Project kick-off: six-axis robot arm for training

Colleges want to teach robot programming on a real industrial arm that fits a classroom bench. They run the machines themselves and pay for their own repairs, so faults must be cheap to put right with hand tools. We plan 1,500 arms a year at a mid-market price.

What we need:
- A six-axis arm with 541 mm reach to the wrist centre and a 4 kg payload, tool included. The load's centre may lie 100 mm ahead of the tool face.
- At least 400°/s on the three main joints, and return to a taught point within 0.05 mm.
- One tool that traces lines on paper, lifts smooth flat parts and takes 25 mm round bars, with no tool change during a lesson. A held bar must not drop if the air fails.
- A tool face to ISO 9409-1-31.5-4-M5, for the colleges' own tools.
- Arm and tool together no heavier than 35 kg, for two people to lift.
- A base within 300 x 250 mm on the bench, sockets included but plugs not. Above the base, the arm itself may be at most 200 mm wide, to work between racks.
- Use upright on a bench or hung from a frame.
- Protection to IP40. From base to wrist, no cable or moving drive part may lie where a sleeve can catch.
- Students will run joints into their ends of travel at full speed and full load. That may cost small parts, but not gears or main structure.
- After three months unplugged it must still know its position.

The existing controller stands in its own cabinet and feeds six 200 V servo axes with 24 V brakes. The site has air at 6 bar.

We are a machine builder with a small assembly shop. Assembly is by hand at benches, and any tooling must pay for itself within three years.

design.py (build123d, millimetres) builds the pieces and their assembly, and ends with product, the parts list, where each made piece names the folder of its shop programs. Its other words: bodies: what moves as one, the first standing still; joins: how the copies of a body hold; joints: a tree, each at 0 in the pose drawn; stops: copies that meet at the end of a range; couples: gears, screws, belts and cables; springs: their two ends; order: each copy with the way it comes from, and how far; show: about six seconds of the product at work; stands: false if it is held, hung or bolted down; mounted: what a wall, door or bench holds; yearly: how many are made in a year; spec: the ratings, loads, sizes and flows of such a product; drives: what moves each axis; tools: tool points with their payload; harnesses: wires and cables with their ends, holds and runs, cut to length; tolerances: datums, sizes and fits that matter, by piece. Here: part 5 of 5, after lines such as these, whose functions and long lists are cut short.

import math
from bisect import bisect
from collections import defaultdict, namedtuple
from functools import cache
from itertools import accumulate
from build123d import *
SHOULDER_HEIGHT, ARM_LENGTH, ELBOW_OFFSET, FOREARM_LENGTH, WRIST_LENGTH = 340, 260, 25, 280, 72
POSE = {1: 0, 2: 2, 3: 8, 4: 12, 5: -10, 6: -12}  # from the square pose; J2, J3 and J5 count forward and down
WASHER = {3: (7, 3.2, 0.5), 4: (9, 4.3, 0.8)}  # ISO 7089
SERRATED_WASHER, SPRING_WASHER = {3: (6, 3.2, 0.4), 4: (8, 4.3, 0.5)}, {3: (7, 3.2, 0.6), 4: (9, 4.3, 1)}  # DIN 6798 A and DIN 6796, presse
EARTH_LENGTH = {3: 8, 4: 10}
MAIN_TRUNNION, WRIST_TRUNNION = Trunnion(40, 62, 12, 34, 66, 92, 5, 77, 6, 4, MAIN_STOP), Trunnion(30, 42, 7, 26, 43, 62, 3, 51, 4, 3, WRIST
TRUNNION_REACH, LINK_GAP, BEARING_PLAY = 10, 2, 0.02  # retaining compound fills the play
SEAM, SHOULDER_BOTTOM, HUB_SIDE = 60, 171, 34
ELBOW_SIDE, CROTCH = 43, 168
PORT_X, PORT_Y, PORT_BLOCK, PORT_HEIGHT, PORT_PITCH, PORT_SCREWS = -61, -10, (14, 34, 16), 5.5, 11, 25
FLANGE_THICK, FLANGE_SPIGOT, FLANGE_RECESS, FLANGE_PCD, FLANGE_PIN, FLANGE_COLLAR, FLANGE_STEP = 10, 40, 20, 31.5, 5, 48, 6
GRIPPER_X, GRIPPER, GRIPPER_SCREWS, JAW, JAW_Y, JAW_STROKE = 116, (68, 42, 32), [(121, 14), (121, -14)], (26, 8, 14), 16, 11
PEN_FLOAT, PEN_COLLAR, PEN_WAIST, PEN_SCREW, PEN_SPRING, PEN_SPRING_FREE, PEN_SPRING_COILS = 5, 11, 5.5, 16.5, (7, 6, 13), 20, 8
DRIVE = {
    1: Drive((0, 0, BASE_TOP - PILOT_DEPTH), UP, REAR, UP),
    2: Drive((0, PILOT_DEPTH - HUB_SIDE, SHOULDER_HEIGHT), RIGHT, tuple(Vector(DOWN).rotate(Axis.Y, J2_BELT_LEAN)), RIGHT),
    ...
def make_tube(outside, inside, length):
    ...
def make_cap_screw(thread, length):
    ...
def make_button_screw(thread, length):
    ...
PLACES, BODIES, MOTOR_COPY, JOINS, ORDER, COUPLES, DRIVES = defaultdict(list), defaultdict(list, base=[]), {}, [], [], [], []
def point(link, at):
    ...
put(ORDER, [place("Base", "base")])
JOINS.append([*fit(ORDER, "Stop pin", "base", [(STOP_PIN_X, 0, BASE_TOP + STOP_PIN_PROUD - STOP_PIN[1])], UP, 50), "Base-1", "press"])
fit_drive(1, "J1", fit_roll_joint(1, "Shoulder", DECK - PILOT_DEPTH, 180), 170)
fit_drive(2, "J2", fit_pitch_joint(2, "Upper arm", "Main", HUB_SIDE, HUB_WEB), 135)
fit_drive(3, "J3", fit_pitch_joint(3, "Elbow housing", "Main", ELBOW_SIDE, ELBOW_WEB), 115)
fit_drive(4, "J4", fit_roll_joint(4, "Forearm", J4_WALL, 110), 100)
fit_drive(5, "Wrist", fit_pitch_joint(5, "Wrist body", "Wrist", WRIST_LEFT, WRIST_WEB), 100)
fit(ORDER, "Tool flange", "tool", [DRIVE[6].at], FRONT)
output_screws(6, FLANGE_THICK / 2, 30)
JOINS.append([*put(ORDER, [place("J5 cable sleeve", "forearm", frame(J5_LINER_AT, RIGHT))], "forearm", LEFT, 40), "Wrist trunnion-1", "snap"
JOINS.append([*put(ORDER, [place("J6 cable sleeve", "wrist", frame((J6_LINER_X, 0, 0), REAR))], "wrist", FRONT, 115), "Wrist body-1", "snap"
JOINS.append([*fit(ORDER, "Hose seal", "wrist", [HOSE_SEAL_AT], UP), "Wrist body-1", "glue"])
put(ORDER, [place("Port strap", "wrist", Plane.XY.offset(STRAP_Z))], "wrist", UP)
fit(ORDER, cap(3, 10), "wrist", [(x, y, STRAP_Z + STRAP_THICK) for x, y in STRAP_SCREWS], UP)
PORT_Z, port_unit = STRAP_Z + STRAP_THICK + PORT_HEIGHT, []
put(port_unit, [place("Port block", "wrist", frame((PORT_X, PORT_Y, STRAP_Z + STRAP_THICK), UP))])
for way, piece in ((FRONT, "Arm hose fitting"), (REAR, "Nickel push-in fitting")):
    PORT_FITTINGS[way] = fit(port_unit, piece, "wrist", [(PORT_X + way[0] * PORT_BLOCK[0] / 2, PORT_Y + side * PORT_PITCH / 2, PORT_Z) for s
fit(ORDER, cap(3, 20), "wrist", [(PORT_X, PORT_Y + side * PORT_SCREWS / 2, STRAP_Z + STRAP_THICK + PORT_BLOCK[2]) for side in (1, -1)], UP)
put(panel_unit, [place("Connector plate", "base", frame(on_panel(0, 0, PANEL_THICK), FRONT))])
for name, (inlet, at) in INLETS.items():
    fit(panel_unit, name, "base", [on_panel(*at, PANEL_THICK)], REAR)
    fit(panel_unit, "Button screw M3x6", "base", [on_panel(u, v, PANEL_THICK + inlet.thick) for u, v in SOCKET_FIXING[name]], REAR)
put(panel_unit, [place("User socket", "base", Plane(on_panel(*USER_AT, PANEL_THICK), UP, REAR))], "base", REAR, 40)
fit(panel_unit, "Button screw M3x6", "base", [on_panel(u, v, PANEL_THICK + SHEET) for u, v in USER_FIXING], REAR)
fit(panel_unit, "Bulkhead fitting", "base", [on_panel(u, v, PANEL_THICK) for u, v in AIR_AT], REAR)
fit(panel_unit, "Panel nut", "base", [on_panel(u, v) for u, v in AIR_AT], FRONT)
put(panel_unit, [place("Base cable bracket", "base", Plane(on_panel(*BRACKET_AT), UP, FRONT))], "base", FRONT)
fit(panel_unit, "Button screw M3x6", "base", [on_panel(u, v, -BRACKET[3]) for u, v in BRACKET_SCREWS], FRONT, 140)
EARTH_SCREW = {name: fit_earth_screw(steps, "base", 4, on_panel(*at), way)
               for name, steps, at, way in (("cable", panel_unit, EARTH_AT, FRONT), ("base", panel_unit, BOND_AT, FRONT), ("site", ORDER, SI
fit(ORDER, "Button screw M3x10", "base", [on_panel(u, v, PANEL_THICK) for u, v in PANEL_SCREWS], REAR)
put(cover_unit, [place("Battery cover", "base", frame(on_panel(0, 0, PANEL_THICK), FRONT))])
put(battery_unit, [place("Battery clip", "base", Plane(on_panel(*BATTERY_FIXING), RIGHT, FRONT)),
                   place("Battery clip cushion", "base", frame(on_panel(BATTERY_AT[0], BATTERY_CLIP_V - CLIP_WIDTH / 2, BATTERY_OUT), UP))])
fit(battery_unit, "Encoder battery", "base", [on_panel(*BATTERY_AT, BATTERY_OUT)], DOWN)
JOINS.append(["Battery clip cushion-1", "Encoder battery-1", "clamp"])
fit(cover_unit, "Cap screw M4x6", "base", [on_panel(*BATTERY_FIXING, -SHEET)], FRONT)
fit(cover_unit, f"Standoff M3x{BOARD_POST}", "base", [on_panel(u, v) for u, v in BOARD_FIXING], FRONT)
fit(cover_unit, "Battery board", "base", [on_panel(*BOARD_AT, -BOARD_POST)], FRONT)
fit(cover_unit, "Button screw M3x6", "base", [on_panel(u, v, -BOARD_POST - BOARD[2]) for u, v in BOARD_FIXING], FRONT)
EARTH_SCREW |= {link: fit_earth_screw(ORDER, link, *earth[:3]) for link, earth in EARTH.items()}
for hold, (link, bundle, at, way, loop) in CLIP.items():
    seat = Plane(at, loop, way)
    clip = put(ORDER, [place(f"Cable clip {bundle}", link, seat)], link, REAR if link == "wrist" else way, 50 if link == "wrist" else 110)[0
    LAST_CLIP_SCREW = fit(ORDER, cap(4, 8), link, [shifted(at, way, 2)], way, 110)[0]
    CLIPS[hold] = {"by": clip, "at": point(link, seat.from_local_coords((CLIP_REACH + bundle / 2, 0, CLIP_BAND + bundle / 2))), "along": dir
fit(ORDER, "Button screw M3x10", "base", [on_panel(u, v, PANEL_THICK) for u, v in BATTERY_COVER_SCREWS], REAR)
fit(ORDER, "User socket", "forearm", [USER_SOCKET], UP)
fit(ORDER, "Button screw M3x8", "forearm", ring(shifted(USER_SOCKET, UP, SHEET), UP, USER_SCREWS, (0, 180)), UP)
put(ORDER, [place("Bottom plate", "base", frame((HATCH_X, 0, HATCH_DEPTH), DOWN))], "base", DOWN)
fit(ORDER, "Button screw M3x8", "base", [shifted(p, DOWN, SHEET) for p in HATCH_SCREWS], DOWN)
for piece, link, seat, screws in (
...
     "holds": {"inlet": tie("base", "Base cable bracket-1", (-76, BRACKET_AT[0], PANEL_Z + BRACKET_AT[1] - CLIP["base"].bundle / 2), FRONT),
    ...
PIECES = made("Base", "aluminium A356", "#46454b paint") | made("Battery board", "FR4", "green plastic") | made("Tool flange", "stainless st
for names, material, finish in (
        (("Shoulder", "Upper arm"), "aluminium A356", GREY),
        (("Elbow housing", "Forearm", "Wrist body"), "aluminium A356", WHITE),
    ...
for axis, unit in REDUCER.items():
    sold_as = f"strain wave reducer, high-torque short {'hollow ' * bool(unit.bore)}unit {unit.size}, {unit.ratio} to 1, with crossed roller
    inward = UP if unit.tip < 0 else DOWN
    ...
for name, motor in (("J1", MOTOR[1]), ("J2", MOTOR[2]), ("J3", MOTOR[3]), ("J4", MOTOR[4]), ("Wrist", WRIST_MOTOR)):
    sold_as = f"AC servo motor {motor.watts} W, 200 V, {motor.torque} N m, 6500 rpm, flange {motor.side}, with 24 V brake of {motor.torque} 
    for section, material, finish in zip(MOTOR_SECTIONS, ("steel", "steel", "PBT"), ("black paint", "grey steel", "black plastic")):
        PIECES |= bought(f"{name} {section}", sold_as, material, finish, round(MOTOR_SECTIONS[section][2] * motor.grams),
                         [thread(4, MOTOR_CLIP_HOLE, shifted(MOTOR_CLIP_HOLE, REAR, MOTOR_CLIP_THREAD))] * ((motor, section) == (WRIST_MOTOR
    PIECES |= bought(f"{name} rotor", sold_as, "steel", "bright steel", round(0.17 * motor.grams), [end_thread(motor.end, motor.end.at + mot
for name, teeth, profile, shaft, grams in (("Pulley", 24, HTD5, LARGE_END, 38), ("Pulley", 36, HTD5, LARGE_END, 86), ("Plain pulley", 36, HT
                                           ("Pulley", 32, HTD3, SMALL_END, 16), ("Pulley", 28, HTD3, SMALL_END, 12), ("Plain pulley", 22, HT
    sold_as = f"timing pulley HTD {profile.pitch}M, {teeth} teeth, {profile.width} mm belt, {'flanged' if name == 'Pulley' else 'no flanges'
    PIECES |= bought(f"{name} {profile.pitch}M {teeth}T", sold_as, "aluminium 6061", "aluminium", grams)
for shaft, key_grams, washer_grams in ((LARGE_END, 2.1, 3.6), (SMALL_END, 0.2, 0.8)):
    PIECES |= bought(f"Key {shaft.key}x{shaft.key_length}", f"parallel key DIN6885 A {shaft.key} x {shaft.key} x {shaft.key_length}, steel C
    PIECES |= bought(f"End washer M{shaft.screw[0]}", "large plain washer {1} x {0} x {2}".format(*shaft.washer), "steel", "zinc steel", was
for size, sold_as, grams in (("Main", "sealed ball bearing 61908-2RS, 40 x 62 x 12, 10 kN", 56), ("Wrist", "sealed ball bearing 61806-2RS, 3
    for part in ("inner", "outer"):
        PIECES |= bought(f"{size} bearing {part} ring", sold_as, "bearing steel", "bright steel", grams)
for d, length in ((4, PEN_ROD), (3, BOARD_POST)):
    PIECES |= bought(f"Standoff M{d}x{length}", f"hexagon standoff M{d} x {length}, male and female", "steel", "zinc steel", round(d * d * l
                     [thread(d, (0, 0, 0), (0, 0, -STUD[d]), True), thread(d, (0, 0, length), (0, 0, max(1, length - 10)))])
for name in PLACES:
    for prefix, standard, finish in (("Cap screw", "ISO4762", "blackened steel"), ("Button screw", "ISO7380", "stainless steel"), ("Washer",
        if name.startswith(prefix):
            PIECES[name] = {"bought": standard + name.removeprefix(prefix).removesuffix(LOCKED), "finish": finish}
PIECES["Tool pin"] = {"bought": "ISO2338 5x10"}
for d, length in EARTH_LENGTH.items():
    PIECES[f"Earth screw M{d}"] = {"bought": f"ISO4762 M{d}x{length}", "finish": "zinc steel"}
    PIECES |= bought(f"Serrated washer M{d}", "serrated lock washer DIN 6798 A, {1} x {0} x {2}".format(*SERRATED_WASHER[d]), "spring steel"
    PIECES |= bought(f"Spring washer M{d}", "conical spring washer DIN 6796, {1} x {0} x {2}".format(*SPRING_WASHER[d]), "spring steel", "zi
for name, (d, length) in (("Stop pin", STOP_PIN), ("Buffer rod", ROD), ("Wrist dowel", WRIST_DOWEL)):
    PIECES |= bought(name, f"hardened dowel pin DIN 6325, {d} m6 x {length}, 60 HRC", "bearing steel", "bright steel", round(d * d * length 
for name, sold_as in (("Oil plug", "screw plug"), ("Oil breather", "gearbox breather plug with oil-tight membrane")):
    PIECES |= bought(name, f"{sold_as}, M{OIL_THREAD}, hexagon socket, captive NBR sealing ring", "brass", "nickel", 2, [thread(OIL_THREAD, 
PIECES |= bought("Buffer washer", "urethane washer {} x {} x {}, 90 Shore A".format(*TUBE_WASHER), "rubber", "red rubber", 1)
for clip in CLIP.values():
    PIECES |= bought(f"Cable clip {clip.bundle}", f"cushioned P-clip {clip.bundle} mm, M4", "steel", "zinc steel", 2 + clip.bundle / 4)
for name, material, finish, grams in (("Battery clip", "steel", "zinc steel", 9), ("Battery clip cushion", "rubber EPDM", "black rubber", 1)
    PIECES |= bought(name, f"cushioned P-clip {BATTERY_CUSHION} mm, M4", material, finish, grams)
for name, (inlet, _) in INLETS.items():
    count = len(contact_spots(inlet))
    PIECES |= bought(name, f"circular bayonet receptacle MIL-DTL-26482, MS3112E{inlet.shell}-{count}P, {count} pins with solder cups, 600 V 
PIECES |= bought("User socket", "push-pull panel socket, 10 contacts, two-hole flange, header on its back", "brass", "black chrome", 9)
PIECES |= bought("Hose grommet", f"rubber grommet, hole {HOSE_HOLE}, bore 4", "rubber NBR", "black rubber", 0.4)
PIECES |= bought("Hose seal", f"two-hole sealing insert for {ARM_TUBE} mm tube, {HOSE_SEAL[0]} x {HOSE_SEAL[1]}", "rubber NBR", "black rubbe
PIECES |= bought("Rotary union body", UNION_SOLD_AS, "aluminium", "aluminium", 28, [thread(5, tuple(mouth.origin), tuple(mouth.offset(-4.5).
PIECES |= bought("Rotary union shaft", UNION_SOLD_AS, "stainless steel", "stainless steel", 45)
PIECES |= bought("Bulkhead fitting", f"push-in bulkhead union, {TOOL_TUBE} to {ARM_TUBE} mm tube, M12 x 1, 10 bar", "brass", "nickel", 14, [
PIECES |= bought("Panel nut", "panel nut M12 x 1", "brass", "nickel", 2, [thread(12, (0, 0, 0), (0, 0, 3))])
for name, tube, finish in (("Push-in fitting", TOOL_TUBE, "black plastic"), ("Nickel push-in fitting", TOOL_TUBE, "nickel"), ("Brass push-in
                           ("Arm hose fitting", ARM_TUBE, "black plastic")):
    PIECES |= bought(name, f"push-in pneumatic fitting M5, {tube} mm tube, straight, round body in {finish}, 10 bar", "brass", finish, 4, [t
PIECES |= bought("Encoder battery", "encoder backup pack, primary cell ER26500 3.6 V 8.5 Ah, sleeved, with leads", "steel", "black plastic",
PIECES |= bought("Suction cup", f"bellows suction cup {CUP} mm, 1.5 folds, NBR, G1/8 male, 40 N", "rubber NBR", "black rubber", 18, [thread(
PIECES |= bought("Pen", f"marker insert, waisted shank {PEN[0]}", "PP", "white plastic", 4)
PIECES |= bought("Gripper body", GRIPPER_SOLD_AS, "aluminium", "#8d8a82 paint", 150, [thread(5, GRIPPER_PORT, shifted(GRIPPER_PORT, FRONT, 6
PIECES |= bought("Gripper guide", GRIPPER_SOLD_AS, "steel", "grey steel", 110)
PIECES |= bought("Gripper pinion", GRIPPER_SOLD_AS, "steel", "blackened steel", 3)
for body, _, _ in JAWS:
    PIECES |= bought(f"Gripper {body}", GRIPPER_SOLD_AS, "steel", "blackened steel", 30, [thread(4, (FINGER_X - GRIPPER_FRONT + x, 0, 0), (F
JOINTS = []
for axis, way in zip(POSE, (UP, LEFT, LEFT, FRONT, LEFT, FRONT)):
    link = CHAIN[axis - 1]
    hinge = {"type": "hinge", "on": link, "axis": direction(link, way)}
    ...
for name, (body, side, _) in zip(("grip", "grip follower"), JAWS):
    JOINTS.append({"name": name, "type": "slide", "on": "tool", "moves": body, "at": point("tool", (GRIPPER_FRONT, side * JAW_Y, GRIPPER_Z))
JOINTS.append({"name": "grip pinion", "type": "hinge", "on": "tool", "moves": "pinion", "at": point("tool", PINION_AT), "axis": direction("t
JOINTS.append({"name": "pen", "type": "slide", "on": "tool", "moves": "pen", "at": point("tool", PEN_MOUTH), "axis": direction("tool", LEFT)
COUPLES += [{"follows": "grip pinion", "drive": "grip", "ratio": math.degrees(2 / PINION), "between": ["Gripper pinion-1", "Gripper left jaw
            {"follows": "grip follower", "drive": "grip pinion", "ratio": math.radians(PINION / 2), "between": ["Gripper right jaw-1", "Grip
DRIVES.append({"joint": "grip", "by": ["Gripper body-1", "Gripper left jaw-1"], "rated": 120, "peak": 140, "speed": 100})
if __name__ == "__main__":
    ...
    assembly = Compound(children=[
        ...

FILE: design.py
        *[at * make_cap_screw(4, 16) for at in PLACES["Cap screw M4x16, thread lock"]],  # Cap screw M4x16, thread lock
        *[at * make_button_screw(3, 8) for at in PLACES["Button screw M3x8, thread lock"]],  # Button screw M3x8, thread lock
        *[at * make_cap_screw(4, 8) for at in PLACES["Cap screw M4x8, thread lock"]],  # Cap screw M4x8, thread lock
        *[at * make_button_screw(5, 10) for at in PLACES["Button screw M5x10, thread lock"]],  # Button screw M5x10, thread lock
        *[at * make_tube(*WASHER[4]) for at in PLACES["Washer M4"]],  # Washer M4
        *[at * make_cap_screw(4, 12) for at in PLACES["Cap screw M4x12, thread lock"]],  # Cap screw M4x12, thread lock
        *[at * make_cap_screw(3, 12) for at in PLACES["Cap screw M3x12, thread lock"]],  # Cap screw M3x12, thread lock
        *[at * make_button_screw(3, 4) for at in PLACES["Button screw M3x4, thread lock"]],  # Button screw M3x4, thread lock
        *[at * make_cap_screw(3, 10) for at in PLACES["Cap screw M3x10, thread lock"]],  # Cap screw M3x10, thread lock
        *[at * make_tube(*WASHER[3]) for at in PLACES["Washer M3"]],  # Washer M3
        *[at * make_cap_screw(3, 20) for at in PLACES["Cap screw M3x20, thread lock"]],  # Cap screw M3x20, thread lock
        *[at * make_button_screw(3, 8) for at in PLACES["Button screw M3x8"]],  # Button screw M3x8
        *[at * make_button_screw(3, 6) for at in PLACES["Button screw M3x6"]],  # Button screw M3x6
        *[at * make_cap_screw(4, EARTH_LENGTH[4]) for at in PLACES["Earth screw M4"]],  # Earth screw M4
        *[at * make_cap_screw(3, EARTH_LENGTH[3]) for at in PLACES["Earth screw M3"]],  # Earth screw M3
        *[at * make_tube(*SERRATED_WASHER[4]) for at in PLACES["Serrated washer M4"]],  # Serrated washer M4

        *[at * make_tube(*SERRATED_WASHER[3]) for at in PLACES["Serrated washer M3"]],  # Serrated washer M3
        *[at * make_tube(*SPRING_WASHER[4]) for at in PLACES["Spring washer M4"]],  # Spring washer M4
        *[at * make_tube(*SPRING_WASHER[3]) for at in PLACES["Spring washer M3"]],  # Spring washer M3
        *[at * make_cap_screw(4, 6) for at in PLACES["Cap screw M4x6"]],  # Cap screw M4x6
        *[at * make_button_screw(3, 10) for at in PLACES["Button screw M3x10"]],  # Button screw M3x10
        *[at * make_tube(FLANGE_PIN, 0, 10) for at in PLACES["Tool pin"]],  # Tool pin
        *[at * make_cap_screw(5, 20) for at in PLACES["Cap screw M5x20, thread lock"]],  # Cap screw M5x20, thread lock
        *[at * make_cap_screw(4, 40) for at in PLACES["Cap screw M4x40, thread lock"]],  # Cap screw M4x40, thread lock
    ])

product = {
    "name": "Six-axis industrial robot arm, 541 mm reach, with teaching tool",
    "yearly": 1500,
    "pieces": PIECES,
    "bodies": dict(BODIES),
    "joins": JOINS,
    "joints": JOINTS,
    "couples": COUPLES,
    "stops": [{"joint": "pen", "at": 0, "between": ["Pen-1", PEN_STOP]}, {"joint": "pen", "at": PEN_FLOAT, "between": ["Pen-1", "Pen barrel-1"]}],
    "springs": [{"copy": "Pen spring-1", "from": ["tool", point("tool", PEN_SEATS[0])], "to": ["pen", point("tool", PEN_SEATS[1])]}],
    "drives": sorted(DRIVES, key=lambda drive: drive["joint"]),
    "tools": [{"on": "Tool flange-1", "at": point("tool", (WRIST_LENGTH, 0, 0)), "payload_kg": 4}],
    "harnesses": HARNESSES,
    # The main trunnions slide into finish-bored seats, with 0.03 to 0.09 of play.
    "tolerances": {"Main trunnion": {"features": [{"at": [MAIN_TRUNNION.pilot / 2, 0, TRUNNION_REACH / 2], "size": "h7"}]},
                   **{fork: {"features": [{"at": [0, side + TRUNNION_REACH / 2, DRIVE[axis].at[2]], "d": MAIN_TRUNNION.pilot, "size": "H7"}]}
                      for fork, axis, side in (("Shoulder", 2, HUB_SIDE), ("Upper arm", 3, ELBOW_SIDE))}},
    "order": ORDER,
    "stands": False,
    "mounted": ["Base-1"],
    "show": [{"move": {"J1": -60, "J2": 35, "J3": -10, "J4": -POSE[4], "J5": 65, "J6": 40, "grip": -JAW_STROKE}, "seconds": 1.3},
             {"move": {"grip": -2}, "seconds": 0.3},
             {"move": {"J2": 0, "J3": -25, "J5": 95}, "seconds": 0.7},
             {"move": {"J1": 115, "J2": 40, "J3": -20, "J5": 70, "J6": -80}, "seconds": 1.5},
             {"move": {"grip": -JAW_STROKE}, "seconds": 0.3},
             {"move": {"J1": 30, "J2": -15, "J3": 5, "J4": 78, "J5": 40, "J6": 102, "grip": 0}, "seconds": 1.2},
             {"move": {f"J{axis}": 0 for axis in POSE}, "seconds": 1}],
    "spec": {"grams": 27400, "volts": 200, "watts": 400, "ip": 40,
             "mates": [["Tool flange-1", f"PCD {FLANGE_PCD}"]],
             "flows": [{"of": "air", "bar": 6, "bore": 2, **{mouth: point("wrist", (PORT_X + x, PORT_Y - PORT_PITCH / 2, PORT_Z)) for mouth, x in (("in", 9), ("out", -9))}}]},
}
